We need a hand-operated three-axis micropositioner for wafer probe stations. It stands on the platen and puts one test needle on a pad under the microscope. Our lab customers set up five or six around a wafer. They need to set the needle, let go and have it stay there. Figure on 500 a year.

X and Y need at least 10 mm of travel and Z at least 5 mm. One degree of turn on any fine control should move the needle no more than 1 µm, with no lost motion on reversing. The operator must also be able to lift the needle at least 3 mm and put it back on the same pad without touching the three settings. The fine controls have to be reached from behind or from one side, because the front is under the microscope. Without the needle holder, keep it within 160 mm long, 75 mm wide and 100 mm high anywhere in its travel, and under 0.7 kg. No power.

The holder with its needle weighs up to 50 g and goes on with one M4 screw, on a flat at least 8 mm wide. That seat should be about 55 mm above the platen, but some stations need it about 10 mm lower or higher. Platens are flat metal, not always steel. Each station also has a vacuum supply you can use, at 60 kPa below atmosphere on soft hose of 3.2 mm bore. The unit must resist a 50 N straight pull, yet let go at the touch of a finger so it can be slid about. People will lean on the needle end: 40 N down there must not spoil the motion. It lives in room air and gets wiped with isopropanol. We're a small precision machine shop, so no big tooling, and one fitter has to assemble and set it at a bench with hand tools.

**Design reasoning**

**What the needle end asks for**

The worst load is the hand on the nose. The holder screw ends up about 86 mm ahead of the suction's centre, and 4.35 mm further with X fully forward. There, 40 N would act 65 mm beyond the front edge of a square 50.8 mm base. To stay down, that base would need 40 × 65 / 25.4 = 102 N at its centre, twice the straight pull asked for and nearly all of the 107 N that the vacuum gives. So the base reaches 14 mm further forward, to 39.4 mm ahead of the suction's centre, and needs 40 × 51 / 39.4 = 52 N. That sizes the foot.

The 1 µm limit sets the thread. A common 0.5 mm micrometer thread gives 0.5/360 = 1.4 µm per degree and fails. A 100-per-inch thread gives 0.254/360 = 0.71 µm.

**Three slides stacked, not spread out**

Each of the two middle blocks carries the rail of the next slide and is the carriage of the one below. With X and Y end to end, the 57 mm rail plate, 44 mm body, 66 mm of carriage and tongue, and 13 mm of knob come to 180 mm, over the 160 allowed. The stack is 76 mm high to the body's top.

Flexures have no play, but for ±5 mm on 50 mm leaves the stage drops 0.6 × 5²/50 = 0.3 mm, which would drive the needle into the wafer. Dovetails stick and then jump at micrometre steps. I choose ball slides.

**Hard tracks in light blocks**

The blocks are aluminium 6061-T6. In steel, the base and rail plate alone, about 68 cm³, would add about 0.35 kg and break the mass limit. Balls would dent aluminium, so they run on 2 mm rods of hardened 100Cr6 bonded into milled grooves.

With 40 N on the nose and X forward, the moment is 40 × 87 = 3,480 N mm. Over two rows of eight balls at 4.5 mm pitch, an end ball takes about 35 N vertically, or 57 N along its 38° contact. On a flat that is about 3,900 MPa, against a usual static limit of 4,200. On the rod's round it would pass 5,000, so each rod has a ground flat. Set screws press a spring-steel gib behind one pair of rods in each slide, and the fitter takes out play with a hex key.

**X and Y: screw, nut and spring inside the rail**

Each 3/16-100 stainless screw lies in a pocket of its rail, 4.5 mm beside the middle. A micrometer head would stand outside, where the 75 mm width leaves only 24 mm beyond the base. The brass nut floats in the carriage's roof, with 0.02 mm of play on its shank and 0.2 mm of rise and fall, so an imperfectly aligned screw does not bend the slide.

A pull spring keeps the nut on one flank of the thread. At 0.69 N/mm, stretched 6.2 to 18.9 mm, it pulls 4 to 13 N. The thread's lead angle is about 1°, far below its friction angle, so settings hold. A wave washer and a PTFE washer under each knob add drag.

The screw brackets take the load when someone winds a knob hard against the far stop, estimated at 1.7 kN and still to be tested. Two 3 mm shoulder screws carry it, 19 mm apart. The drive lies 4.5 mm off their middle, so the nearer takes 1,700 × 14/19 = 1,250 N, or 177 MPa in shear; the tipping pull on their M2.5 threads is still to be worked out.

**Z: a slanted screw behind the carriage**

An upright screw with the same knob would reach 92 mm, which fits, but it puts the knob beside the objective and moves the needle the full 0.254 mm a turn. I lean the screw back at 45°. The knob faces the operator, and the needle moves 0.254 × cos 45° = 0.18 mm a turn.

The screw feeds a keyed brass plunger. A small ball bearing in its fork rolls on a level, hardened pad fixed to the carriage. A spring under the pad pushes up with about 8 N at the top and 19 N at the bottom, against 1.3 N of weight, so the contact never opens in normal use.

**Lifting without losing the place**

The holder sits on a tongue pivoted in the arm. A tail spring of 13 N tips the nose up, and an M4 thumbscrew holds it down. When the screw's collar seats on the arm, the tongue is level again. Two turns back lift it 7.8°, or 3.7 mm at the holder screw. A second spring, round the pivot pin, holds the tongue against one cheek so that it returns on the same line. The arm bolts to any of three rows 9.5 mm apart, for the different stations.

**Gripping any platen, and letting go**

A magnet fails on platens that are not steel, so the base uses the station's vacuum. A nitrile lip 47.6 mm across encloses 1,780 mm², and 60 kPa on that gives 107 N. An O-ring there would be 150 mm long, and 0.04 N of squeeze per mm would already lift the unit. Its height would then change with the vacuum. A thin flared lip bends back under the weight, and the base always stands on metal.

The hose barb has a 0.6 mm orifice, 0.28 mm². Pressing a side button opens about 0.9 mm² to air, so suction falls to roughly a tenth and the unit slides with the hose still on.

**How the shop makes it at 500 a year**

- The blocks, brackets, arm and tongue are milled from bar or plate and black anodised. Channels and rails are open along their length, so a cutter reaches each from one side.
- Drive screws, nuts, bushes, thrust washers, knobs, the Z boss and valve pieces are turned. Springs are coiled from spring steel.
- End plates, retainers and gibs are flat and laser cut.
- The lip ring needs a mould, a simple two-plate one that parts behind the sealing edge.
- The rods, the two pads and the thumbscrew's point are hardened and ground.
- Balls, the roller bearing, dowels, drag and wave washers, shims, O-rings and fastening screws are bought.

**Order on the bench**

1. Bond the ring; fit the barb and vent valve; screw on the rail plate.
2. Bond the rods under a vee setting bar that turns their flats to the balls.
3. Stand the X nut and spring in their pockets and lower the saddle on. Feed in retainers with greased balls, set the gib, close the ends, then fit the screw bracket.
4. Build the Z slide on the body, with its spring last, from below. Fit the body as the saddle was fitted.
5. Push the Z drive into the slope as one cartridge and lock it from both sides.
6. Add the arm, tongue and thumbscrew.

**Check against the brief**

- X and Y travel: met, 12.7 mm against 10. Z travel: met, 6.35 mm against 5.
- Movement per degree: met, 0.71 µm in X and Y, 0.50 µm in Z, against 1 µm.
- Staying where it is set: the threads lock themselves; drift to be tested.
- Lost motion: sprung out in all three drives; to be tested.
- Lift: met, 3.7 mm against 3. Return to the same pad: to be tested.
- Fine controls: met, at the rear, one side and the rear slope.
- Size at the ends of travel, with the arm in its top row: met, 137 × 66 × 88 mm against 160 × 75 × 100. Mass: met, about 0.60 kg against 0.7. No power: met.
- Holder: met, M4 on a 9 mm flat against 8, at 45.6, 55.1 or 64.7 mm above the platen. The tail spring holds up 5.1 N there when level and 3.8 N when lifted, against 0.5 N of holder, so the holder's weight may lie well ahead of its screw.
- Hose: met, 3.2 mm barb.
- Six round a wafer: at 60° apart, each base needs 25.4/tan 30° = 44 mm ahead of its front edge. The holder screw gives 38 mm with X fully back, so the bases ask the needle to reach 6 mm further. The tongues' round ends, 4.7 mm in radius, ask for more: the tip must stand at least 4.7/sin 30° = 9.4 mm ahead of the holder screw if all six needles are to meet at one point.
- Pull-off: 107 N calculated against 50; to be tested. Release by one finger: to be tested.
- 40 N on the nose: about 3,900 MPa in the X track before gib preload; to be tested. An over-tightened gib uses up the margin, so its preload must be added to this sum and a screw torque fixed before release. The same push needs 52 N of the base's 107 N of hold. A square base would need 102 N, which is too close: 3 mm ahead of the holder screw the push would tip the unit under the operator's hand. The longer base takes 14 mm more platen in front, and must be leaned on with the vacuum connected before release.
- Isopropanol: most outside metal is anodised or plain brass, but the blackened end plates, vent button and screws, and the steel rods that show at the ends of travel, rely on oil or grease that wiping removes. The plates, button and screws must be stainless or plated, and the rods greased again; wiping to be tested.
- Tooling: met, one small mould. Bench work by one fitter, with a hand press, a setting bar, hex keys, spanners and drivers: to be tested.

Some weak spots stay open. Z is driven only downward, so a push on the nose above about 6.5 N at the top of travel sinks the carriage against its spring. About 5 N dips the tongue off its screw. Both spring back, but push a lowered needle into the wafer: the buyer must say whether that is allowed, or the level tongue needs a stop beneath it and the Z spring more force. The thumb knob stands 19 mm above the holder seat and needs room beside the objective, whose size and height the buyer has yet to give. The retainers are flat strips, so only grease holds the balls in them during assembly. A worn lip ring has to be peeled out and a new one bonded in. A push above about 50 N on the nose, or less with gib preload, overloads the X track before the unit tips.

design.py (build123d, millimetres) builds the pieces and their assembly, and ends with product, the parts list, where each made piece names the folder of its shop programs. Its other words: bodies: what moves as one, the first standing still; joins: how the copies of a body hold; joints: a tree, each at 0 in the pose drawn; holds_by: the pair that keeps a setting, or hand, or load; flexible: thin and springy; stops: copies that meet at the end of a range; couples: gears, screws, belts and cables; followers: pushed along until they touch; springs: their two ends; order: each copy with the way it comes from, and how far; show: about six seconds of the product at work; comes_out: pulls right out; planet: wheels on a carrier; carries: the load of its use; yearly: how many are made in a year; spec: the ratings, loads, sizes and flows of such a product; tools: tool points with their payload. Part 1 of 3:

FILE: design.py
"""Manual three-axis probe micropositioner: ball slides, 100 TPI screws, vacuum base and lifting arm."""
import math

from build123d import *


UP = (Align.CENTER, Align.CENTER, Align.MIN)
DOWN = (Align.CENTER, Align.CENTER, Align.MAX)
AHEAD = (Align.MIN, Align.CENTER, Align.MIN)
ON_LINE = (Align.CENTER, Align.MIN)
FLIP = (180, 0, 0)

LEAD_D, LEAD = 4.76, IN / 100  # drive screws, 3/16-100 UNS
PITCH = {2: 0.4, 2.5: 0.45, 3: 0.5, 4: 0.7, 5: 0.8, 6: 0.75, 8: 0.75, LEAD_D: LEAD}
TAP_DRILL = {2: 1.6, 2.5: 2.05, 3: 2.5, 4: 3.3, 5: 4.2, 6: 5.25, 8: 7.25, LEAD_D: 4.5}
RELIEF = {2: (1.4, 1.2), 2.5: (1.9, 0.8), 4: (2.9, 1.5), 5: (3.7, 1.5), 6: (4.8, 1.5), LEAD_D: (4.3, 1.5)}  # diameter, width
CLEAR = {2.5: 2.9, 3: 3.4}
BASE_THREAD, KNOB_THREAD, END_THREAD, ARM_THREAD, BRACKET_THREAD = 3, 3, 2.5, 2.5, 2.5
SADDLE_GIB_THREAD, GIB_THREAD, LOCK_THREAD, THUMB_THREAD, HOLDER_THREAD = 2.5, 2, 5, 4, 4
CAP_HEAD = {2.5: (4.5, 2), 3: (5.5, 2.5)}  # diameter, key
SET_KEY = {2: 0.9, 2.5: 1.3, 3: 1.5, 5: 2.5}
BUTTON_HEAD, BUTTON_SOCKET = (4.7, 1.4, 0.2, 2, 2.8), (1.5, 0.85)  # ISO 7380 M2.5: diameter, height, rim, flat, radius; key, depth
PAN_HEAD, PAN_RECESS = (5, 2.1, 0.9, 2.9, 1.8), (2.8, 0.6, 1.4)  # ISO 7045 M2.5: the same; span, width and depth of the cross
DRILL_POINT = 140
PRESS, PIN_PRESS = 0.03, 0.02  # interference of shanks, and of pins of 3 or less
RUN = 0.03  # play of running shafts
EDGE = 0.2  # broken edges
LEAD_IN, LEAD_IN_L = 0.15, 0.4  # taper on what is pressed in

# Vacuum base
BASE_W = 2 * IN
BASE_REACH = 14  # further forward than a square base, against a push on the nose
BASE_H = 3 / 8 * IN
POCKET_D, POCKET_H = 49, 0.6
RING_ID, RING_GROOVE_H = 38.5, 1.35  # the lip ring's groove runs round the pocket's edge
RING_FOOT_D, RING_FOOT_T = 41.5, 0.9
LIP_ROOT_D, LIP_EDGE_D, LIP_END_W, LIP_END_H = 41, 47.6, 0.2, 0.8
LIP_PROUD = 0.5  # beyond the metal rim as moulded; under 1 N of the unit's 5.9 N of weight bends it back
BASE_SCREW_AT = 21  # from below, outside the ring, in the three corners that the valve leaves free
BASE_SCREW_L, BASE_SCREW_GRIP, BASE_TAP_L, BASE_CBORE_D = 10, 5.5, 5.5, 6
PORT_Z = BASE_H / 2
PASSAGE_D, PORT_D, PORT_TAP_L = 2, 1.5, 7.5
BARB_Y, BARB_PORT_X = 14, -10
BARB_THREAD, BARB_THREAD_L, BARB_HEX, BARB_HEX_H = 5, 7, 7, 2.5
BARB_D, BARB_L, BARB_BORE = 3.2, 6, 1.5
ORIFICE_D, ORIFICE_L = 0.6, 1.5  # draws less air than the vent lets in, so that the button frees the base
BARB_CREST_D, BARB_CREST_L, BARB_TIP_D, BARB_CONE_L = 4, 0.3, 2.6, 2.7
GASKET_ID, GASKET_OD, GASKET_T = 5.2, 7.5, 1

# Vent valve
VENT_X = -20.5
GLAND_HEX, GLAND_H = 7, 1.5  # a socket goes over the button on to its flats
GLAND_THREAD, GLAND_L, GLAND_TAP_L = 6, 7.5, 9
GLAND_SLOT_W, GLAND_SLOT_H, GLAND_MOUTH_D = 1, 0.7, 3.5
GLAND_SEAT_D, GLAND_SEAT_H = 6.4, 1.5
VENT_BORE_L, VENT_PASSAGE_D = 21, 2.5
VENT_PORT_SLANT = 50  # its port passes over the lip ring into the pocket
BUTTON_D, BUTTON_H, VENT_CHAMFER = 5.5, 2, 0.3
STEM_D, VENT_STROKE = 2.5, 1.5
STEM_THREAD, STEM_THREAD_L, STEM_FLAT, STEM_FLAT_AT, STEM_FLAT_L = 2, 3.2, 0.6, 0.2, 9.8
VENT_RING_ID, VENT_RING_CORD, VENT_RING_ROOM = 2.4, 1, 0.85
POPPET_HEX, POPPET_H, POPPET_TAP_L, SPIGOT_D, SPIGOT_H = 4, 5, 3.9, 2.8, 1.5

# Ball track, the same in all three slides; heights count from the deck that the rail stands on
RAIL_H = 8
ROOF_H = 8.5
TRACK_H = ROOF_H / 2
DECK_GAP = 0.4
ROD_D, ROD_SPACING = 2, 2.8
GROOVE_W, GROOVE_DEPTH = ROD_D + ROD_SPACING, 1.8
RACE_AT = 0.7  # the balls run on a ground flat, that far from the rod's axis
BALL_D = IN / 8
BALLS, BALL_PITCH = {"X": 8, "Y": 7, "Z": 7}, {"X": 4.5, "Y": 4.3, "Z": 4.3}  # in a row, which fills the carriage but for half the travel
RETAINER_END, RETAINER_W, RETAINER_T, RETAINER_R, RETAINER_HOLE = 2.5, 6, 0.5, 1, 3.4  # it ends that far beyond a ball's centre
GIB_W, GIB_ROOM = 4.6, 0.3
GIB_T = {"X": 2.5, "Y": 1.5, "Z": 1.5}
GIB_SIDE = {"X": -1, "Y": 1, "Z": -1}
RAIL_ROD, ROD_PLAY, RUN_OUT_R = 41, 0.5, 5
END_PLATE_T, END_PLATE_PLAY = 0.5, 0.4
END_SCREW_L, END_TAP_L = 5, 5.5

# X and Y slides; places along a slide count from its knob end
TRAVEL = IN / 2
RAIL_W = 1 * IN
PLATE_L, PLATE_H = 2.25 * IN, 11.5
SADDLE_H = 13
SADDLE_X = 2
SADDLE_END_SCREW_Y, SADDLE_END_SCREW_H = 22, 7.5
SADDLE_GIB_SCREWS, SADDLE_GIB_PITCH, SADDLE_GIB_SCREW_L = 3, 18.5, 6
SCREW_SIDE, SCREW_H = 4.5, RAIL_H / 2
POST_AT = 34  # from the carriage's end plate
NUT_D, NUT_SHANK_D, NUT_SHANK_L, NUT_FLAT = 8.5, 6, 3.6, 1
NUT_PLAY, NUT_FLOAT = 0.02, 0.2  # the nut swivels in its seat and rises or sinks that far, and so follows its screw
NUT_POCKET_W = 9
OVERRUN = 0.3  # each drive ends on its own nut or plunger, that far before the carriage meets its stop
STOP_AT, STOP_D, STOP_L, STOP_SLOT_W, STOP_SLOT_DEPTH = 35, 3, 6, 4, 3  # a pin in the rail and a slot in the roof keep the carriage on
SPRING_SIDE, SPRING_H, ANCHOR_AT = -5, 5.5, 9
SPRING_SLOT_W, SPRING_FLOOR, POST_ROOM = 6, 2.5, 2.2  # the slot ends that far beyond a post's axis
POST_D, POST_H, POST_SHANK_D, POST_NECK_D, POST_NECK_L = 3.2, 4.8, 2.5, 1.6, 1.5
SEAT_DEPTH, SHANK_L = 4, 3.4  # reamed seats and what is pressed into them
THRUST_AT = TRAVEL / 2  # the bracket's inner face
BRACKET_GAP = 0.1  # to the rail, so that the two fitted screws alone place the bracket
BRACKET_L, BRACKET_SCREW_SPACING = 7, 19
BRACKET_CBORE_D, BRACKET_CBORE_H = 5.3, 2.2
BRACKET_HEAD_D, BRACKET_HEAD_H = 5, 2
SHOULDER_D, SHOULDER_L, BRACKET_THREAD_L = 3, 8, 5  # the screws' ground shoulders dowel the bracket to the deck against 1.7 kN at the far stop
SHOULDER_SEAT_L, BRACKET_TAP_L = 2.8, 8  # the shoulder stops short of the seat's floor, so the head clamps

# Screws and knobs
LEAD_L, Z_LEAD_L = 19, 14  # beyond the collar
JOURNAL_D, SHAFT_FLAT, SHAFT_FLAT_L, SHAFT_CHAMFER = 4, 0.4, 4, 0.6
JOURNAL_PLAY, JOURNAL_CLEAR = 0.05, 4.3  # the bush closes by 0.02 as it is pressed in
COLLAR_D, COLLAR_H, THRUST_ID, THRUST_T = 7, 1.5, 4.1, 1
BOSS_D, BOSS_L = 20, 4
BUSH_D, BUSH_L, BUSH_FLANGE_D, BUSH_FLANGE_T = 5.6, 3.2, 7.9, 2.1
DRAG_ID, DRAG_OD, DRAG_T = 8.4, 16, 1.6
SHIM_ID, SHIM_OD, SHIM_T = 8, 14, 0.2
WAVE_ID, WAVE_OD, WAVE_T, WAVE_H = 10, 12.6, 0.2, 0.8
WAVE_SEAT_D, WAVE_SEAT_H = 13, 0.5  # centres it in the knob
HUB_AT, HUB_GRIP, KNOB_SCREW_AT = DRAG_T + SHIM_T + WAVE_H, 4, 2.3
KNOB_SCREW_L, KNOB_ACCESS_D = 6, 3.2
SKIRT_D, SKIRT_H = 22, 4.2
SMALL_KNOB_D, SMALL_KNOB_H, SMALL_RECESS = 1 * IN, 10, 1
LARGE_KNOB_D, LARGE_KNOB_H, LARGE_RECESS = 1.5 * IN, 3 / 8 * IN, 0.5
KNOB_CHAMFER = 0.6
KNURL_DP, KNURL_DEPTH, KNURL_GROOVE_W = 96, 0.3, 0.6  # straight knurl of 96 diametral pitch
LABEL_D, LABEL_T, LABEL_RECESS_D = 7 / 8 * IN, 0.25, 22.5

# Body and Z slide
BODY_L, BODY_W, BODY_H, BODY_TOP_L = 1.75 * IN, 1.5 * IN, 13 / 8 * IN, 15.5
SLOPE = 45
BODY_END_SCREW_X, BODY_END_SCREW_H = 15.5, 11
BODY_GIB_SCREWS, BODY_GIB_PITCH, GIB_SCREW_L = 3, 13, 4
Y_PLATE_H, Y_PLATE_FRONT_CORNER = 13.5, 4
Z_TRAVEL = IN / 4
Z_RAIL_W = 0.75 * IN
CARRIAGE_L, CARRIAGE_T = BODY_W, 9 / 16 * IN
CARRIAGE_DROP = 21.5  # its middle below the body's top, at mid travel
CARRIAGE_END_SCREW_Y, CARRIAGE_END_SCREW_H = IN / 2, 12
CARRIAGE_GIB_SCREWS, CARRIAGE_GIB_PITCH = 2, 19
PITCH_LABEL_L, PITCH_LABEL_W, PITCH_LABEL_R = 14, 6.5, 0.5
Z_SPRING_H, Z_SPRING_BORE_L = 2.5, 18.5  # the spring stands under the pad, in a bore from the rail's lower end
PLUG_THREAD, PLUG_L, PLUG_TAP_L, PLUG_CHAMFER = 8, 3, 4.5, 0.5
PLUG_SPIGOT_D, PLUG_SLOT_W, PLUG_SLOT_H = 4.8, 1, 1

# Z drive; depths count from the slope along the screw
Z_AXIS_AT = 12.5  # down the slope from its upper edge
Z_BOSS_H = 7.5
Z_WALL = 3.5  # holds the bush
BARREL_D, BARREL_L, BARREL_SEAT_L, BARREL_CHAMFER = 16, 18, 19, 0.5
LOCK_AT = 6.5
LOCK_SCREW_L, LOCK_TIP_D = 10, 1.25  # ISO 4027 M5, cone of 90 degrees, tightened to 1 N m
DIMPLE_DEPTH, DIMPLE_OFFSET = 2, 0.25  # the dimples lie that far outward of the cones, which draw the boss on to its shoulder
PLUNGER_D, PLUNGER_L, PLUNGER_TAP_L, PLUNGER_ROOM_D = 9, 14, 14.5, 9.5
PLUNGER_PLAY = 0.05  # the guide's hard anodising takes half of it
PLUNGER_FLATS = 8  # across the reliefs that face the lock screws
NOSE_D, NOSE_L = 8.6, 6  # the roller's fork, clear of the guide
ROLLER_BORE, ROLLER_D, ROLLER_W, ROLLER_RACE_D, ROLLER_EDGE = 2.5, 6, 2.6, 3.7, 0.1  # ball bearing 682X ZZ
ROLLER_AT, ROLLER_OFFSET = 17.5, 0.7  # from the plunger's rear face, and above its axis
ROLLER_PIN_L, ROLLER_SHIM_OD, ROLLER_PLAY = 6, 3.5, 0.1  # a shim each side touches the inner ring only
KEY_D, KEY_L, KEY_AT, KEY_TENON_H, KEYWAY_W, KEYWAY_DEPTH = 4, 4.5, 13, 1.3, 2.5, 0.8  # in one relief, square to the side load
PAD_D, PAD_FLAT, PAD_L, PAD_FLAT_L, PAD_ROOT_R = 5, 0.5, 22, 11, 1
PAD_SEAT_L, PAD_WINDOW_W = 9, 5.5
PAD_GAP = 0.4  # the fork straddles the pad, that far above its flat
PAD_SHANK_D, PAD_SHANK_L, PAD_RELIEF_D, PAD_RELIEF_W = 4, 5.8, 3.6, 1

# Arm; places along it count from the carriage's face
ARM_L, ARM_W, ARM_H = 38.5, 15, 5 / 8 * IN
FLANGE_T, FLANGE_W, FLANGE_FILLET = 5.5, 1.25 * IN, 4
ARM_SCREW_SPACING, ARM_ROWS, ARM_ROW_PITCH, ARM_CBORE_D = 25, 3, 3 / 8 * IN, 4.8
ARM_SCREW_GRIP, ARM_SCREW_L, ARM_TAP_L = 2.5, 6, 4.3
CHEEK_ANGLE, WEB_T = 30, 3 / 16 * IN
PIVOT_AT, PIVOT_H, PIVOT_D = 19.5, 4.5, 2
PIVOT_L, PIVOT_EYE_D = 14.5, PIVOT_D + PIN_PRESS + RUN  # the pin is pressed into both cheeks and the tongue runs on it
FORK_W, TONGUE_H, TONGUE_REACH = 3 / 8 * IN, 5 / 16 * IN, 27.5
TONGUE_TAIL, TONGUE_PLAY, FORK_TAIL = 10.5, 0.1, 11.5
LIFT_SEAT_D, LIFT_SEAT_DEPTH = 5.2, 3.5
SIDE_SEAT_D, SIDE_SEAT_DEPTH = 4.6, 3.8  # a spring round the pin holds the tongue's greased flank flat on the far cheek
THUMB_AT = 29
THUMB_D, THUMB_H, THUMB_EDGE_R = 10, 8, 1
THUMB_NECK_D, THUMB_NECK_H, THUMB_CHAMFER = 8, 2, 0.4
THUMB_COLLAR_D, THUMB_COLLAR_H = 6.5, 1.5  # seats on the arm when the tongue is level
THUMB_SHANK_D, THUMB_SHANK_L, THUMB_SEAT_DEPTH = 5, 6, 6.5
THUMB_TIP_L, THUMB_TIP_R = 1.5, 8  # a case-hardened point with a ground crown: 840 MPa on the lift pad
LIFT_PAD_D, LIFT_PAD_LEAD_IN_L = 5, 1  # the crown's contact moves 1.7 forward on it over the lift

# Springs of music wire: wire, outside diameter, active coils, free length (of the one that pulls, with its loops)
BIAS_SPRING = (0.6, 5, 22, 21)  # 4.4 to 13.3 N over the travel
Z_SPRING = (0.7, 6.5, 7, 19)  # 7.8 N at the top and 19.2 N at the bottom, against 1.3 N of weight
LIFT_SPRING = (0.6, 4.6, 9, 15.5)  # 13.4 N level, 10 N lifted
SIDE_SPRING = (0.6, 4.2, 3, 5.7)  # 17 N
VENT_SPRING = (0.45, 4, 6, 11)

# Sizes that follow from those above
CONTACT = math.asin(ROD_SPACING / (BALL_D + 2 * RACE_AT))  # the slant at which a ball meets its rods
TRACK_GAP = (BALL_D + 2 * RACE_AT) * math.cos(CONTACT) + ROD_D - 2 * GROOVE_DEPTH  # between rail and carriage
SADDLE_L = PLATE_L - TRAVEL - 2 * END_PLATE_T
LONG_ROD, SHORT_ROD = SADDLE_L - ROD_PLAY, BODY_W - ROD_PLAY
WIDTH = {"X": RAIL_W, "Y": RAIL_W, "Z": Z_RAIL_W}  # of the rails
LENGTH = {"X": SADDLE_L, "Y": BODY_W, "Z": CARRIAGE_L}  # of the carriages
GIB_BACK = {a: WIDTH[a] / 2 + TRACK_GAP + GROOVE_DEPTH + GIB_T[a] for a in "XYZ"}  # where the set screws meet the gib
GIB_WALL = {a: outside / 2 - GIB_BACK[a] for a, outside in zip("XYZ", (BASE_W, BODY_L, BODY_W))}
GIB_ROW = {"X": (SADDLE_GIB_SCREWS, SADDLE_GIB_PITCH), "Y": (BODY_GIB_SCREWS, BODY_GIB_PITCH), "Z": (CARRIAGE_GIB_SCREWS, CARRIAGE_GIB_PITCH)}
END_SCREW_AT = {"X": (SADDLE_END_SCREW_Y, SADDLE_END_SCREW_H), "Y": (BODY_END_SCREW_X, BODY_END_SCREW_H), "Z": (CARRIAGE_END_SCREW_Y, CARRIAGE_END_SCREW_H)}
RAIL_AT = THRUST_AT + BRACKET_GAP
NUT_H, NUT_DROP = ROOF_H - 2 * NUT_FLOAT, ROOF_H - NUT_FLOAT - SCREW_H  # its foot and its thread, below its shoulder
NUT_AT = THRUST_AT + THRUST_T + COLLAR_H + NUT_D / 2 - NUT_FLAT  # from the end plate; at the knob end its flat meets the collar
BRACKET_AT, BRACKET_WALL = THRUST_AT - BRACKET_L / 2, BRACKET_L + BOSS_L
X_DECK = BASE_H + PLATE_H
Y_DECK = X_DECK + DECK_GAP + SADDLE_H
BODY_TOP = DECK_GAP + BODY_H
CARRIAGE_FACE = DECK_GAP + CARRIAGE_T
X_SET = SADDLE_X + (PLATE_L - SADDLE_L) / 2 - END_PLATE_T  # from the stop at the knob end
Y_SET = (BASE_W - BODY_W) / 2 - END_PLATE_T
COS, SIN = math.cos(math.radians(SLOPE)), math.sin(math.radians(SLOPE))
SLOPE_FOOT = BODY_TOP - (BODY_L - BODY_TOP_L) * SIN / COS
Y_PLATE_REAR_CORNER = DECK_GAP + Y_PLATE_H - SLOPE_FOOT
GUIDE_L = BARREL_L + Z_BOSS_H - Z_WALL
LOCK_CONE_L = (LOCK_THREAD - LOCK_TIP_D) / 2
LOCK_TIP_AT = BARREL_D / 2 - DIMPLE_DEPTH + DIMPLE_OFFSET + LOCK_TIP_D / 2  # from the Z screw's axis, with the cone on the dimple's inner flank
PLUNGER_TRAVEL = Z_TRAVEL / COS
PLUNGER_AT = Z_WALL + THRUST_T + COLLAR_H - Z_BOSS_H + PLUNGER_TRAVEL / 2  # at the top it meets the collar
PLUNGER_ROOM_L = PLUNGER_AT + PLUNGER_TRAVEL / 2 + PLUNGER_L + NOSE_L  # at the bottom the ends of its fork meet this floor
ROLLER_SLOT_W = ROLLER_W + 2 * SHIM_T + ROLLER_PLAY
PAD_AT = (Z_AXIS_AT - ROLLER_OFFSET) * SIN + (PLUNGER_AT + ROLLER_AT) * COS + ROLLER_D / 2 + PAD_FLAT  # below the body's top
SLOT_INSET = SPRING_SLOT_W / 2 - POST_ROOM
SPRING_SLOT_ENDS = (RAIL_AT, POST_AT + TRAVEL - SLOT_INSET)  # centres of the round ends
NUT_POCKET_ENDS = (RAIL_AT, NUT_AT + TRAVEL - (NUT_POCKET_W - NUT_D) / 2)  # its far end stops the nut
STOP_SLOT_L, PAD_WINDOW_L = TRAVEL + 2 * OVERRUN + STOP_D, Z_TRAVEL + 2 * OVERRUN + PAD_D
STOP_SLOT_X = {a: STOP_AT - TRAVEL / 2 - END_PLATE_T - LENGTH[a] / 2 for a in "XY"}  # from the carriage's middle
TONGUE_W = FORK_W - TONGUE_PLAY
TONGUE_DROP = ARM_H - PIVOT_H - TONGUE_H / 2  # its top below the arm's
LIFT_ARM = THUMB_AT - PIVOT_AT
THUMB_L = TONGUE_DROP  # under its collar
THUMB_TIP_D = RELIEF[THUMB_THREAD][0]
THUMB_TIP_H = THUMB_TIP_R - math.sqrt(THUMB_TIP_R**2 - (THUMB_TIP_D / 2)**2)
CHEEK_AT = ARM_L - (ARM_H - WEB_T) / math.tan(math.radians(CHEEK_ANGLE))
WEB_EDGE = Vector(ARM_L - PIVOT_AT, ARM_H - WEB_T - PIVOT_H)  # from the pivot; the lifted tongue meets it
LIFT = math.degrees(math.atan2(WEB_EDGE.Y, WEB_EDGE.X) - math.asin(TONGUE_H / 2 / WEB_EDGE.length))
TAIL_EDGE = Vector(TONGUE_TAIL + TONGUE_W / 2 - EDGE, TONGUE_H / 2)  # from the pivot; it meets the web when the nose dips
DIP = math.degrees(math.atan2(TAIL_EDGE.Y, TAIL_EDGE.X) - math.asin(WEB_EDGE.Y / TAIL_EDGE.length))
BASE_SCREWS = [(x * BASE_SCREW_AT, y * BASE_SCREW_AT) for x, y in ((1, -1), (1, 1), (-1, 1))]
GLAND_RING_ID = RELIEF[GLAND_THREAD][0]
STEM_L = VENT_STROKE + GLAND_H + GLAND_L + VENT_RING_ROOM
POST_NECK_AT = SPRING_H - SPRING_FLOOR
BARB_PASSAGE_DEPTH, VENT_PASSAGE_DEPTH = BASE_W / 2 + BARB_PORT_X + 1, BASE_W / 2 + 1.5
VENT_PORT_L = (PORT_Z - POCKET_H) / math.cos(math.radians(VENT_PORT_SLANT))
BIAS_SPRING_L = {a: setting + POST_AT - ANCHOR_AT + POST_NECK_D + BIAS_SPRING[0] for a, setting in (("X", X_SET), ("Y", Y_SET))}
Z_SPRING_L = BODY_H - PLUG_L - PAD_AT - PAD_FLAT
SIDE_SPRING_L = SIDE_SEAT_DEPTH + TONGUE_PLAY
LIFT_SPRING_L = TONGUE_DROP - WEB_T + 2 * LIFT_SEAT_DEPTH
VENT_SPRING_L = VENT_BORE_L - GLAND_L - VENT_RING_ROOM - POPPET_H

# Planes within pieces. On a slide x runs along the travel, away from the knob, and z rises from the deck.
X_RAIL = Plane((-PLATE_L / 2, 0, PLATE_H))
Y_RAIL = Plane((0, -BASE_W / 2, DECK_GAP + SADDLE_H), x_dir=(0, 1, 0), z_dir=(0, 0, 1))
Y_CHANNEL = Plane((0, 0, 0), x_dir=(0, 1, 0), z_dir=(0, 0, 1))
Z_RAIL = Plane((BODY_L / 2, 0, BODY_TOP), x_dir=(0, 0, -1), z_dir=(1, 0, 0))
SLOPE_FACE = Plane((BODY_L / 2 - BODY_TOP_L - Z_AXIS_AT * COS, 0, BODY_TOP - Z_AXIS_AT * SIN), x_dir=(-COS, 0, -SIN), z_dir=(-SIN, 0, COS))
ROLLER_MIDDLE = Plane((-ROLLER_OFFSET, 0, -ROLLER_AT), x_dir=(0, 0, 1), z_dir=(0, 1, 0))
FORK_UNDERSIDE = Plane(ROLLER_MIDDLE.origin, x_dir=(COS, 0, SIN), z_dir=(SIN, 0, -COS)).offset(ROLLER_D / 2 - PAD_GAP)
KEY_SIDE = Plane((0, 0, -KEY_AT), x_dir=(0, 0, 1), z_dir=(0, 1, 0))
PLUG_FACE = Plane((BODY_L / 2 + Z_SPRING_H, 0, DECK_GAP), x_dir=(1, 0, 0), z_dir=(0, 0, -1))
BOSS_FACE = Plane((THRUST_AT - BRACKET_WALL, SCREW_SIDE, SCREW_H), x_dir=(0, 0, -1), z_dir=(-1, 0, 0))
VENT_FACE = Plane((VENT_X, -BASE_W / 2, PORT_Z), x_dir=(0, 0, -1), z_dir=(0, -1, 0))
VENT_PORT = Plane(Location((VENT_X, 0, PORT_Z), (0, 180 - VENT_PORT_SLANT, 0))).offset(VENT_PORT_L)
BARB_FACE = Plane((-BASE_W / 2, BARB_Y, PORT_Z), x_dir=(0, 1, 0), z_dir=(-1, 0, 0))


# ---------------------------------------------------------------- shared features

def drilled(d, depth):
    """A blind hole with its drill point, down from the origin."""
    with BuildPart() as hole:
        Cylinder(d / 2, depth, align=DOWN)
        with Locations((0, 0, -depth)):
            Cone(0, d / 2, d / 2 / math.tan(math.radians(DRILL_POINT / 2)), align=DOWN)
    return hole.part


def tap_drill_depth(d, depth):
    return depth + 2 * PITCH[d]


def tapped(d, depth):
    """A blind thread and its tap drill's hole, down from the origin."""
    with BuildPart() as hole:
        Cylinder(d / 2, depth, align=DOWN)
        add(drilled(TAP_DRILL[d], tap_drill_depth(d, depth)))
    return hole.part


def seat(d, depth):
    """A flat-bottomed bore with a lead-in, down from the origin."""
    with BuildPart() as hole:
        Cylinder(d / 2, depth, align=DOWN)
        Cone(d / 2, d / 2 + EDGE, EDGE, align=DOWN)
    return hole.part


def stud(d, length):
    """An outside thread with its relief and chamfer, down from the shoulder."""
    neck, width = RELIEF[d]
    with BuildPart() as piece:
        with Locations((0, 0, -width)):
            Cylinder(d / 2, length - width, align=DOWN)
        chamfer(piece.edges().sort_by(Axis.Z)[0], (d - neck) / 2)
        Cylinder(neck / 2, width, align=DOWN)
    return piece.part


def press_shank(d, length, tight=PRESS, lead=LEAD_IN_L):
    """A shank for a reamed seat of that diameter, with its lead-in, down from the origin."""
    radius = (d + tight) / 2
    with BuildPart() as piece:
        Cylinder(radius, length - lead, align=DOWN)
        with Locations((0, 0, -length)):
            Cone(radius - LEAD_IN, radius, lead, align=UP)
    return piece.part


def ring_groove(root_d, outer_d, width):
    """The room of a turned groove, about the origin."""
    with BuildPart() as groove:
        Cylinder(outer_d / 2, width)
        Hole(root_d / 2)
    return groove.part


def rib_count(d):
    return round(d / IN * KNURL_DP)


def knurl_grooves(d):
    """The grooves of a straight knurl, in section."""
    with BuildSketch() as section:
        with PolarLocations(d / 2, rib_count(d)):
            Polygon((-KNURL_DEPTH, 0), (0, -KNURL_GROOVE_W / 2), (0, KNURL_GROOVE_W / 2), align=None)
    return section.sketch


def rail(width, start, end, rod_length):
    """The inner bar of a slide. Each flank has a groove for two rods."""
    with BuildPart() as bar:
        with Locations((start, 0)):
            Box(end - start, width, RAIL_H, align=AHEAD)
        with BuildSketch(Plane.XY.offset(TRACK_H)):
            with Locations((start + (rod_length + ROD_PLAY) / 2, 0)), GridLocations(0, width + 2 * (RUN_OUT_R - GROOVE_DEPTH), 1, 2):
                SlotCenterToCenter(rod_length + ROD_PLAY, 2 * RUN_OUT_R)
        extrude(amount=GROOVE_W / 2, both=True, mode=Mode.SUBTRACT)
    return bar.part


def channel(axis):
    """The room in a carriage for its rail; the groove on the gib's side is deeper"""
    width, gib = WIDTH[axis] + 2 * TRACK_GAP, GIB_T[axis] + GIB_ROOM
    with BuildPart() as room:
        with BuildSketch(Plane.YZ):
            Rectangle(width, ROOF_H, align=ON_LINE)
            with Locations((GIB_SIDE[axis] * gib / 2, TRACK_H)):
                Rectangle(width + 2 * GROOVE_DEPTH + gib, GROOVE_W)
        extrude(amount=LENGTH[axis] / 2, both=True)
    return room.part


def rail_pockets():
    """What is cut into the X and Y rails for nut, spring, stop pin and bracket"""
    with BuildPart() as cuts:
        with BuildSketch():
            SlotCenterPoint((sum(NUT_POCKET_ENDS) / 2, SCREW_SIDE), (NUT_POCKET_ENDS[0], SCREW_SIDE), NUT_POCKET_W)
        extrude(amount=RAIL_H)
        with BuildSketch(Plane.XY.offset(SPRING_FLOOR)):
            SlotCenterPoint((sum(SPRING_SLOT_ENDS) / 2, SPRING_SIDE), (SPRING_SLOT_ENDS[0], SPRING_SIDE), SPRING_SLOT_W)
        extrude(amount=RAIL_H - SPRING_FLOOR)
        with Locations((STOP_AT, SCREW_SIDE, RAIL_H)):
            add(seat(STOP_D - PIN_PRESS, SEAT_DEPTH))
        with Locations((ANCHOR_AT, SPRING_SIDE, SPRING_FLOOR)):
            add(seat(POST_SHANK_D, SEAT_DEPTH))
        with Locations((BRACKET_AT, 0)), GridLocations(0, BRACKET_SCREW_SPACING, 1, 2):
            add(seat(SHOULDER_D, SHOULDER_SEAT_L))
            add(tapped(BRACKET_THREAD, BRACKET_TAP_L))
    return cuts.part


def roof_seat_places(axis):
    """x, y and diameter of the seats for nut and spring post in the X and Y carriages."""
    start = -LENGTH[axis] / 2 - END_PLATE_T
    return [(start + NUT_AT, SCREW_SIDE, NUT_SHANK_D), (start + POST_AT, SPRING_SIDE, POST_SHANK_D)]


def roof_pockets(axis):
    """Those seats in the roof of the channel, and the slot whose ends stop the carriage"""
    with BuildPart() as cuts:
        for x, y, d in roof_seat_places(axis):
            with Locations((x, y, ROOF_H)):
                add(seat(d, SEAT_DEPTH), rotation=FLIP)
        with BuildSketch(Plane.XY.offset(ROOF_H)), Locations((STOP_SLOT_X[axis], SCREW_SIDE)):
            SlotOverall(STOP_SLOT_L, STOP_SLOT_W)
        extrude(amount=STOP_SLOT_DEPTH)
    return cuts.part


def end_screw_places(axis, beyond=0):
    """Two places on each end of a carriage, or that far beyond it, z outward."""
    side, height = END_SCREW_AT[axis]
    return [Location((end * (LENGTH[axis] / 2 + beyond), y, height), (0, end * 90, 0)) for end in (-1, 1) for y in (-side, side)]


def gib_screw_places(axis, behind):
    """A row of places that far behind a carriage's gib, z outward."""
    (count, pitch), side = GIB_ROW[axis], GIB_SIDE[axis]
    return [Location(((i - (count - 1) / 2) * pitch, side * (GIB_BACK[axis] + behind), TRACK_H), (-side * 90, 0, 0)) for i in range(count)]


def lock_places(radius, depth=LOCK_AT):
    """A place that far to each side of the Z screw, z outward."""
    return [Location((0, side * radius, -depth), (-side * 90, 0, 0)) for side in (1, -1)]


def carriage_holes(axis, gib_thread):
    """The threads for a carriage's end plates and gib screws."""
    with BuildPart() as holes:
        with Locations(end_screw_places(axis)):
            add(tapped(END_THREAD, END_TAP_L))
        with Locations(gib_screw_places(axis, GIB_WALL[axis])):
            Cylinder(gib_thread / 2, GIB_WALL[axis], align=DOWN)
    return holes.part


# ---------------------------------------------------------------- vacuum base

def make_base():
    with BuildPart() as base:
        with Locations((-BASE_W / 2, 0)):
            Box(BASE_W + BASE_REACH, BASE_W, BASE_H, align=AHEAD)
        chamfer(base.edges().filter_by(Axis.Z), EDGE)
        chamfer(base.edges().filter_by(Plane.XY), EDGE)
        Cylinder(POCKET_D / 2, POCKET_H, align=UP, mode=Mode.SUBTRACT)
        with BuildSketch():  # groove for the lip ring, which its inner wall centres
            Circle(POCKET_D / 2)
            Circle(RING_ID / 2, mode=Mode.SUBTRACT)
        extrude(amount=RING_GROOVE_H, mode=Mode.SUBTRACT)
        with Locations(BASE_SCREWS), Locations(Rot(*FLIP)):
            CounterBoreHole(CLEAR[BASE_THREAD] / 2, BASE_CBORE_D / 2, BASE_H - BASE_SCREW_GRIP)
        with Locations(BARB_FACE):  # M5 pneumatic port
            add(tapped(BARB_THREAD, PORT_TAP_L), mode=Mode.SUBTRACT)
            add(drilled(PASSAGE_D, BARB_PASSAGE_DEPTH), mode=Mode.SUBTRACT)
        with Locations(VENT_FACE):
            add(seat(GLAND_SEAT_D, GLAND_SEAT_H), mode=Mode.SUBTRACT)
            Cylinder(GLAND_THREAD / 2, GLAND_TAP_L, align=DOWN, mode=Mode.SUBTRACT)
            Cylinder(TAP_DRILL[GLAND_THREAD] / 2, VENT_BORE_L, align=DOWN, mode=Mode.SUBTRACT)
            add(drilled(VENT_PASSAGE_D, VENT_PASSAGE_DEPTH), mode=Mode.SUBTRACT)
        with Locations((BARB_PORT_X, BARB_Y)):
            Cylinder(PORT_D / 2, PORT_Z, align=UP, mode=Mode.SUBTRACT)
        with Locations(VENT_PORT):
            Cylinder(PASSAGE_D / 2, 2 * VENT_PORT_L, mode=Mode.SUBTRACT)
    return base.part


def make_base_ring():
    """Lip seal of 50 Shore A, as moulded. Its foot is bonded into the groove; the lip flares outward, so the air presses it on to the platen. Origin on the platen"""
    sole = RING_GROOVE_H - RING_FOOT_T
    with BuildPart() as ring:
        with BuildSketch(Plane.XZ):
            Polygon((RING_ID / 2, RING_GROOVE_H), (RING_ID / 2, sole), (LIP_ROOT_D / 2, sole), (LIP_EDGE_D / 2, -LIP_PROUD),
                    (LIP_EDGE_D / 2 + LIP_END_W, LIP_END_H - LIP_PROUD), (RING_FOOT_D / 2, RING_GROOVE_H), align=None)
        revolve(axis=Axis.Z)
    return ring.part


def make_hose_barb():
    """M5 to soft hose of 1/8 inch bore. Origin under the hexagon"""
    with BuildPart() as barb:
        with BuildSketch():
            RegularPolygon(BARB_HEX / 2, 6, major_radius=False)
        extrude(amount=BARB_HEX_H)
        add(stud(BARB_THREAD, BARB_THREAD_L))
        Cylinder(BARB_D / 2, BARB_HEX_H + BARB_L - BARB_CONE_L, align=UP)
        with Locations((0, 0, BARB_HEX_H + BARB_L - BARB_CONE_L)):
            Cylinder(BARB_CREST_D / 2, BARB_CREST_L, align=DOWN)
            Cone(BARB_CREST_D / 2, BARB_TIP_D / 2, BARB_CONE_L, align=UP)
        Hole(ORIFICE_D / 2)
        with Locations((0, 0, -BARB_THREAD_L)):
            add(drilled(BARB_BORE, BARB_THREAD_L + BARB_HEX_H + BARB_L - ORIFICE_L), rotation=FLIP, mode=Mode.SUBTRACT)
    return barb.part


def make_vent_gland():
    """Guides the button; its inner end is the valve's seat. Origin under the hexagon."""
    with BuildPart() as gland:
        with BuildSketch():
            RegularPolygon(GLAND_HEX / 2, 6, major_radius=False)
        extrude(amount=GLAND_H)
        add(stud(GLAND_THREAD, GLAND_L))
        with Locations((0, 0, GLAND_H)):  # slot and counterbore let air in under the pressed button
            CounterBoreHole(STEM_D / 2, GLAND_MOUTH_D / 2, GLAND_SLOT_H)
            Box(GLAND_SLOT_W, 2 * GLAND_HEX, GLAND_SLOT_H, align=DOWN, mode=Mode.SUBTRACT)
    return gland.part


def make_vent_button():
    """Origin under the head."""
    with BuildPart() as button:
        Cylinder(BUTTON_D / 2, BUTTON_H, align=UP)
        chamfer(button.edges().sort_by(Axis.Z)[-1], VENT_CHAMFER)
        Cylinder((STEM_D - RUN) / 2, STEM_L, align=DOWN)
        with Locations((0, 0, -STEM_L)):
            add(stud(STEM_THREAD, STEM_THREAD_L))
        with Locations((STEM_D / 2, 0, -STEM_FLAT_AT)):  # flat along which the air enters
            Box(2 * STEM_FLAT, STEM_D, STEM_FLAT_L, align=DOWN, mode=Mode.SUBTRACT)
    return button.part


def make_vent_poppet():
    """Backs the valve's O-ring and centres the spring; the air passes its six flats"""
    with BuildPart() as poppet:
        with BuildSketch():
            RegularPolygon(POPPET_HEX / 2, 6, major_radius=False)
        extrude(amount=-POPPET_H)
        with Locations((0, 0, -POPPET_H)):
            Cylinder(SPIGOT_D / 2, SPIGOT_H, align=DOWN)
        chamfer(poppet.edges().sort_by(Axis.Z)[0], VENT_CHAMFER)
        add(tapped(STEM_THREAD, POPPET_TAP_L), mode=Mode.SUBTRACT)
    return poppet.part


# ---------------------------------------------------------------- slides

def make_rail_plate():
    with BuildPart() as plate:
        Box(PLATE_L, BASE_W, PLATE_H, align=UP)
        chamfer(plate.edges().filter_by(Axis.Z), EDGE)
        chamfer(plate.edges().group_by(Axis.Z)[0], EDGE)
        with Locations(X_RAIL):
            add(rail(RAIL_W, RAIL_AT, PLATE_L, LONG_ROD))
            add(rail_pockets(), mode=Mode.SUBTRACT)
        with Locations(BASE_SCREWS):
            add(tapped(BASE_THREAD, BASE_TAP_L), rotation=FLIP, mode=Mode.SUBTRACT)
    return plate.part


def make_saddle():
    """The X carriage, with the Y rail on its back. Origin on the X deck."""
    with BuildPart() as saddle:
        with Locations((0, 0, DECK_GAP)):
            Box(SADDLE_L, BASE_W, SADDLE_H, align=UP)
        chamfer(saddle.edges().filter_by(Axis.X).sort_by(Axis((0, 0, 0), (0, 1, 1)))[:-1], EDGE)  # the rail ends on the fourth edge
        add(channel("X"), mode=Mode.SUBTRACT)
        add(roof_pockets("X"), mode=Mode.SUBTRACT)
        add(carriage_holes("X", SADDLE_GIB_THREAD), mode=Mode.SUBTRACT)
        with Locations(Y_RAIL):
            add(rail(RAIL_W, RAIL_AT, BASE_W, SHORT_ROD))
            add(rail_pockets(), mode=Mode.SUBTRACT)
    return saddle.part


def make_body():
    """The Y carriage, with the Z rail on its front and the Z drive in its slope. Origin on the Y deck."""
    front, rear = BODY_L / 2, -BODY_L / 2
    with BuildPart() as body:
        with BuildSketch(Plane.XZ):
            Polygon((rear, DECK_GAP), (front, DECK_GAP), (front, BODY_TOP), (front - BODY_TOP_L, BODY_TOP), (rear, SLOPE_FOOT), align=None)
        extrude(amount=BODY_W / 2, both=True)
        chamfer(body.edges().filter_by(Plane.XZ).filter_by_position(Axis.Z, BODY_TOP / 2 + DECK_GAP, BODY_TOP), EDGE)  # along slope and top
        with Locations(Y_CHANNEL):
            add(channel("Y"), mode=Mode.SUBTRACT)
            add(roof_pockets("Y"), mode=Mode.SUBTRACT)
            add(carriage_holes("Y", GIB_THREAD), mode=Mode.SUBTRACT)
        with Locations(Z_RAIL):
            add(rail(Z_RAIL_W, 0, BODY_H, RAIL_ROD))
        with Locations(PLUG_FACE):  # bore for the Z spring, M8 x 0.75 for its plug
            add(drilled(TAP_DRILL[PLUG_THREAD], Z_SPRING_BORE_L), mode=Mode.SUBTRACT)
            Cylinder(PLUG_THREAD / 2, PLUG_TAP_L, align=DOWN, mode=Mode.SUBTRACT)
        with BuildSketch(Z_RAIL.offset(RAIL_H)), Locations((PAD_AT, 0)):  # window whose ends stop the pad
            SlotOverall(PAD_WINDOW_L, PAD_WINDOW_W)
        extrude(amount=-PAD_L, mode=Mode.SUBTRACT)
        with Locations(SLOPE_FACE):
            add(seat(BARREL_D, BARREL_SEAT_L), mode=Mode.SUBTRACT)
            Cylinder(PLUNGER_ROOM_D / 2, PLUNGER_ROOM_L, align=DOWN, mode=Mode.SUBTRACT)
            with Locations(lock_places(BODY_W / 2)):  # M5 from both sides locks the barrel
                CounterSinkHole(LOCK_THREAD / 2, LOCK_THREAD / 2 + EDGE, BODY_W / 2, counter_sink_angle=90)
    return body.part


def make_z_carriage():
    """Origin on the body's front; x runs along the travel."""
    with BuildPart() as carriage:
        with Locations((0, 0, DECK_GAP)):
            Box(CARRIAGE_L, BODY_W, CARRIAGE_T, align=UP)
        chamfer(carriage.edges().filter_by(Axis.X), EDGE)
        add(channel("Z"), mode=Mode.SUBTRACT)
        add(carriage_holes("Z", GIB_THREAD), mode=Mode.SUBTRACT)
        with Locations((0, 0, CARRIAGE_FACE)), GridLocations(ARM_ROW_PITCH, ARM_SCREW_SPACING, ARM_ROWS, 2):  # three heights for the arm
            add(tapped(ARM_THREAD, ARM_TAP_L), mode=Mode.SUBTRACT)
        with Locations((PAD_AT - CARRIAGE_DROP, 0, ROOF_H)):
            add(seat(PAD_SHANK_D, CARRIAGE_FACE - ROOF_H), rotation=FLIP, mode=Mode.SUBTRACT)
    return carriage.part


def ground_rod(d, length):
    with BuildPart() as rod:
        Cylinder(d / 2, length)
        chamfer(rod.edges().filter_by(GeomType.CIRCLE), EDGE)
    return rod.part


def race_rod(length):
    with BuildPart() as rod:
        add(ground_rod(ROD_D, length))
        split(bisect_by=Plane.YZ.offset(RACE_AT), keep=Keep.BOTTOM)
    return rod.part


def make_rail_rod():
    return race_rod(RAIL_ROD)


def make_long_rod():
    return race_rod(LONG_ROD)


def make_short_rod():
    return race_rod(SHORT_ROD)


def gib_strip(length, thickness):
    with BuildPart() as gib:
        Box(length, GIB_W, thickness)
    return gib.part


def make_long_gib():
    return gib_strip(LONG_ROD, GIB_T["X"])


def make_short_gib():
    return gib_strip(SHORT_ROD, GIB_T["Y"])


def ball_places(axis):
    return GridLocations(BALL_PITCH[axis], 0, BALLS[axis], 1)


def retainer_strip(axis):
    with BuildPart() as retainer:
        with BuildSketch():
            RectangleRounded((BALLS[axis] - 1) * BALL_PITCH[axis] + 2 * RETAINER_END, RETAINER_W, RETAINER_R)
            with ball_places(axis):
                Circle(RETAINER_HOLE / 2, mode=Mode.SUBTRACT)
        extrude(amount=RETAINER_T / 2, both=True)
    return retainer.part


def make_long_retainer():
    return retainer_strip("X")


def make_retainer():
    """The same in the Y and Z slides."""
    return retainer_strip("Y")


def end_plate(axis, width, height, corners=()):
    """Closes a carriage's ball tracks. y rises from the deck; corners: chamfers at the top, left and right."""
    screw_side, screw_height = END_SCREW_AT[axis]
    with BuildPart() as plate:
        with BuildSketch() as outline:
            with Locations((0, DECK_GAP)):
                Rectangle(width, height, align=ON_LINE)
            for end, size in zip((0, -1), corners):
                chamfer(outline.vertices().group_by(Axis.Y)[-1].sort_by(Axis.X)[end], size)
            Rectangle(WIDTH[axis] + 2 * END_PLATE_PLAY, RAIL_H + END_PLATE_PLAY, align=ON_LINE, mode=Mode.SUBTRACT)
            with Locations((-screw_side, screw_height), (screw_side, screw_height)):
                Circle(CLEAR[END_THREAD] / 2, mode=Mode.SUBTRACT)
        extrude(amount=END_PLATE_T / 2, both=True)
    return plate.part


def make_x_end_plate():
    return end_plate("X", BASE_W, SADDLE_H)


def make_y_end_plate():
    return end_plate("Y", BODY_L, Y_PLATE_H, (Y_PLATE_FRONT_CORNER, Y_PLATE_REAR_CORNER))


def make_z_end_plate():
    return end_plate("Z", BODY_W, CARRIAGE_T)


def make_spring_post():
    """Pressed in up to its shoulder, the origin; the spring's loop lies in the neck under its head"""
    with BuildPart() as post:
        Cylinder(POST_D / 2, POST_H, align=UP)
        add(press_shank(POST_SHANK_D, SHANK_L, PIN_PRESS))
        with Locations((0, 0, POST_NECK_AT)):
            add(ring_groove(POST_NECK_D, 2 * POST_D, POST_NECK_L), mode=Mode.SUBTRACT)
    return post.part


def spring_envelope(sizes, length):
    wire, outer = sizes[:2]
    with BuildPart() as spring:
        Cylinder(outer / 2, length, align=UP)
        Hole(outer / 2 - wire)
    return spring.part


def looped_spring(sizes, length):
    """A pulling spring: its coils, and a loop at each end for the neck of a post."""
    wire, outer = sizes[:2]
    loop = outer - wire
    with BuildPart() as spring:
        with Locations((0, 0, loop)):
            add(spring_envelope(sizes, length - 2 * loop))
        with BuildSketch(Plane.XZ), Locations((0, length / 2)):
            SlotOverall(length, outer, rotation=90)
            SlotOverall(length - wire, outer - 2 * wire, rotation=90, mode=Mode.SUBTRACT)
            Rectangle(outer, length - 2 * loop, mode=Mode.SUBTRACT)
        extrude(amount=wire / 2, both=True)
    return spring.part


def make_x_spring():
    return looped_spring(BIAS_SPRING, BIAS_SPRING_L["X"])


def make_y_spring():
    return looped_spring(BIAS_SPRING, BIAS_SPRING_L["Y"])


def make_z_spring():
    return spring_envelope(Z_SPRING, Z_SPRING_L)


def make_spring_plug():
    """Carries and centres the Z spring; screwed in flush with the rail's lower end. Origin on its slotted face"""
    with BuildPart() as plug:
        Cylinder(PLUG_THREAD / 2, PLUG_L, align=DOWN)
        chamfer(plug.edges().filter_by(GeomType.CIRCLE), PLUG_CHAMFER)
        Cylinder(PLUG_SPIGOT_D / 2, PLUG_L + SPIGOT_H, align=DOWN)
        chamfer(plug.edges().sort_by(Axis.Z)[0], EDGE)
        Box(2 * PLUG_THREAD, PLUG_SLOT_W, PLUG_SLOT_H, align=DOWN, mode=Mode.SUBTRACT)
    return plug.part


def make_side_spring():
    return spring_envelope(SIDE_SPRING, SIDE_SPRING_L)


def make_lift_spring():
    return spring_envelope(LIFT_SPRING, LIFT_SPRING_L)


def make_vent_spring():
    return spring_envelope(VENT_SPRING, VENT_SPRING_L)


# ---------------------------------------------------------------- drives

def make_screw_bracket():
    """Continues the rail at its knob end, and carries the screw's bush in a round boss."""
    with BuildPart() as bracket:
        with Locations((BRACKET_AT, 0)):
            Box(BRACKET_L, RAIL_W, RAIL_H, align=UP)
        with Locations(BOSS_FACE):
            Cylinder(BOSS_D / 2, BOSS_L, align=DOWN)
            chamfer(bracket.edges().sort_by(Axis.X)[0], EDGE)
            add(seat(BUSH_D, SEAT_DEPTH), mode=Mode.SUBTRACT)
            Hole(JOURNAL_CLEAR / 2)
        with Locations((BRACKET_AT, 0, RAIL_H)), GridLocations(0, BRACKET_SCREW_SPACING, 1, 2):
            CounterBoreHole(SHOULDER_D / 2, BRACKET_CBORE_D / 2, BRACKET_CBORE_H)
    return bracket.part

def make_bush():
    """Carries a drive screw's journal; its flange centres the washers under the knob. Origin under the flange"""
    with BuildPart() as bush:
        Cylinder(BUSH_FLANGE_D / 2, BUSH_FLANGE_T, align=UP)
        add(press_shank(BUSH_D, BUSH_L))
        with Locations((0, 0, BUSH_FLANGE_T), Location((0, 0, -BUSH_L), FLIP)):
            CounterSinkHole(JOURNAL_D / 2, JOURNAL_D / 2 + EDGE, counter_sink_angle=90)
    return bush.part


def make_thrust_washer():
    """Lies under a drive screw's collar"""
    return make_washer(THRUST_ID, COLLAR_D, THRUST_T)


def drive_screw(wall, thread_length):
    """Origin on the collar's thrust face; the journal passes a wall of that thickness"""
    end = THRUST_T + wall + HUB_AT + HUB_GRIP
    with BuildPart() as screw:
        Cylinder((JOURNAL_D - JOURNAL_PLAY) / 2, end, align=UP)
        chamfer(screw.edges().sort_by(Axis.Z)[-1], SHAFT_CHAMFER)
        Cylinder(COLLAR_D / 2, COLLAR_H, align=DOWN)
        with Locations((0, 0, -COLLAR_H)):
            add(stud(LEAD_D, thread_length))
        with Locations((JOURNAL_D / 2 - SHAFT_FLAT, 0, end - SHAFT_FLAT_L)):  # flat for the knob's set screw
            Box(SHAFT_FLAT, JOURNAL_D, SHAFT_FLAT_L, align=AHEAD, mode=Mode.SUBTRACT)
    return screw.part


def make_lead_screw():
    return drive_screw(BRACKET_WALL, LEAD_L)


def make_z_screw():
    return drive_screw(Z_WALL, Z_LEAD_L)


def make_drive_nut():
    """Its greased shank floats in the carriage's roof, and the bias spring keeps it on one side of the seat. Its flat faces the collar"""
    with BuildPart() as nut:
        Cylinder(NUT_D / 2, NUT_H, align=DOWN)
        Cylinder((NUT_SHANK_D - NUT_PLAY) / 2, NUT_SHANK_L, align=UP)
        chamfer(nut.edges().sort_by(Axis.Z)[-1], EDGE)
        with Locations((0, 0, -NUT_DROP)):
            Cylinder(LEAD_D / 2, NUT_D, rotation=(0, 90, 0), mode=Mode.SUBTRACT)
        with Locations((-NUT_D / 2, 0)):
            Box(2 * NUT_FLAT, NUT_D, NUT_H, align=DOWN, mode=Mode.SUBTRACT)
    return nut.part


def knob(d, height, recess):
    """Origin on the wave washer's seat, inside the skirt that covers the boss. Pushed home on the screw's end, it holds that washer at its working height."""
    with BuildPart() as piece:
        with Locations((0, 0, -SKIRT_H)):
            Cylinder(d / 2, height, align=UP)
        chamfer(piece.edges().filter_by(GeomType.CIRCLE), KNOB_CHAMFER)
        extrude(Pos(0, 0, -SKIRT_H) * knurl_grooves(d), amount=height, mode=Mode.SUBTRACT)
        with Locations((0, 0, -WAVE_SEAT_H)):
            Cylinder(SKIRT_D / 2, SKIRT_H, align=DOWN, mode=Mode.SUBTRACT)
        Cylinder(WAVE_SEAT_D / 2, WAVE_SEAT_H, align=DOWN, mode=Mode.SUBTRACT)
        with Locations((0, 0, height - SKIRT_H)):
            Hole(LABEL_RECESS_D / 2, recess)
        add(seat(JOURNAL_D, HUB_GRIP), rotation=FLIP, mode=Mode.SUBTRACT)
        with Locations(Location((d / 2, 0, KNOB_SCREW_AT), (0, 90, 0))):  # M3 set screw
            Cylinder(KNOB_THREAD / 2, d / 2, align=DOWN, mode=Mode.SUBTRACT)
            Cylinder(KNOB_ACCESS_D / 2, (d - JOURNAL_D) / 2 - KNOB_SCREW_L, align=DOWN, mode=Mode.SUBTRACT)
    return piece.part


def make_small_knob():
    return knob(SMALL_KNOB_D, SMALL_KNOB_H, SMALL_RECESS)


def make_large_knob():
    return knob(LARGE_KNOB_D, LARGE_KNOB_H, LARGE_RECESS)


def make_knob_label():
    with BuildPart() as label:
        Cylinder(LABEL_D / 2, LABEL_T, align=UP)
    return label.part


def make_pitch_label():
    with BuildPart() as label:
        with BuildSketch():
            RectangleRounded(PITCH_LABEL_W, PITCH_LABEL_L, PITCH_LABEL_R)
        extrude(amount=LABEL_T)
    return label.part


def make_z_boss():
    """Origin on the slope. The hard anodised, greased bore of its barrel guides the plunger."""
    with BuildPart() as boss:
        Cylinder(BOSS_D / 2, Z_BOSS_H, align=UP)
        chamfer(boss.edges().sort_by(Axis.Z)[-1], EDGE)
        Cylinder((BARREL_D - RUN) / 2, BARREL_L, align=DOWN)
        chamfer(boss.edges().sort_by(Axis.Z)[0], BARREL_CHAMFER)
        with Locations(lock_places(BARREL_D / 2, LOCK_AT - DIMPLE_OFFSET)):  # dimples for the lock screws' cones
            Cone(0, DIMPLE_DEPTH, DIMPLE_DEPTH, align=DOWN, mode=Mode.SUBTRACT)
        with Locations((0, 0, -BARREL_L)):
            add(seat(PLUNGER_D, GUIDE_L), rotation=FLIP, mode=Mode.SUBTRACT)
        with Locations((0, 0, Z_BOSS_H)):
            add(seat(BUSH_D, Z_WALL), mode=Mode.SUBTRACT)
        with Locations(KEY_SIDE):
            Cylinder(KEY_D / 2, BARREL_D, align=UP, mode=Mode.SUBTRACT)
    return boss.part


def make_z_plunger():
    """The Z screw's nut, keyed at one side and forked for the roller; its two ends stop the stroke. Origin on its rear face"""
    length = PLUNGER_L + NOSE_L
    with BuildPart() as plunger:
        Cylinder((PLUNGER_D - PLUNGER_PLAY) / 2, PLUNGER_L, align=DOWN)
        chamfer(plunger.edges().filter_by(GeomType.CIRCLE), EDGE)
        Cylinder(NOSE_D / 2, length, align=DOWN)
        with Locations((0, 0, -PLUNGER_L)):
            Box(PLUNGER_D, ROLLER_SLOT_W, NOSE_L, align=DOWN, mode=Mode.SUBTRACT)
        add(tapped(LEAD_D, PLUNGER_TAP_L), mode=Mode.SUBTRACT)
        with GridLocations(0, PLUNGER_FLATS + PLUNGER_D, 1, 2):  # clear of the guide where the lock screws press it in
            Box(PLUNGER_D, PLUNGER_D, length, align=DOWN, mode=Mode.SUBTRACT)
        with Locations((0, PLUNGER_FLATS / 2)):
            Box(KEYWAY_W, 2 * KEYWAY_DEPTH, length, align=DOWN, mode=Mode.SUBTRACT)
        with Locations(ROLLER_MIDDLE.offset(PLUNGER_FLATS / 2)):
            add(seat(ROLLER_BORE - PIN_PRESS, PLUNGER_FLATS), mode=Mode.SUBTRACT)
        with Locations(FORK_UNDERSIDE):  # way for the pad
            Box(2 * PLUNGER_D, PAD_WINDOW_W, PLUNGER_D, align=UP, mode=Mode.SUBTRACT)
    return plunger.part


def make_plunger_key():
    """Lies in the barrel's wall, shut in by the body; its tenon runs in the keyway. Origin on the tenon's end"""
    with BuildPart() as key:
        Cylinder((KEY_D - RUN) / 2, KEY_L, align=UP)
        chamfer(key.edges().sort_by(Axis.Z)[-1], EDGE)
        with GridLocations(0, KEYWAY_W - RUN + KEY_D, 1, 2):
            Box(KEY_D, KEY_D, KEY_TENON_H, align=UP, mode=Mode.SUBTRACT)
    return key.part
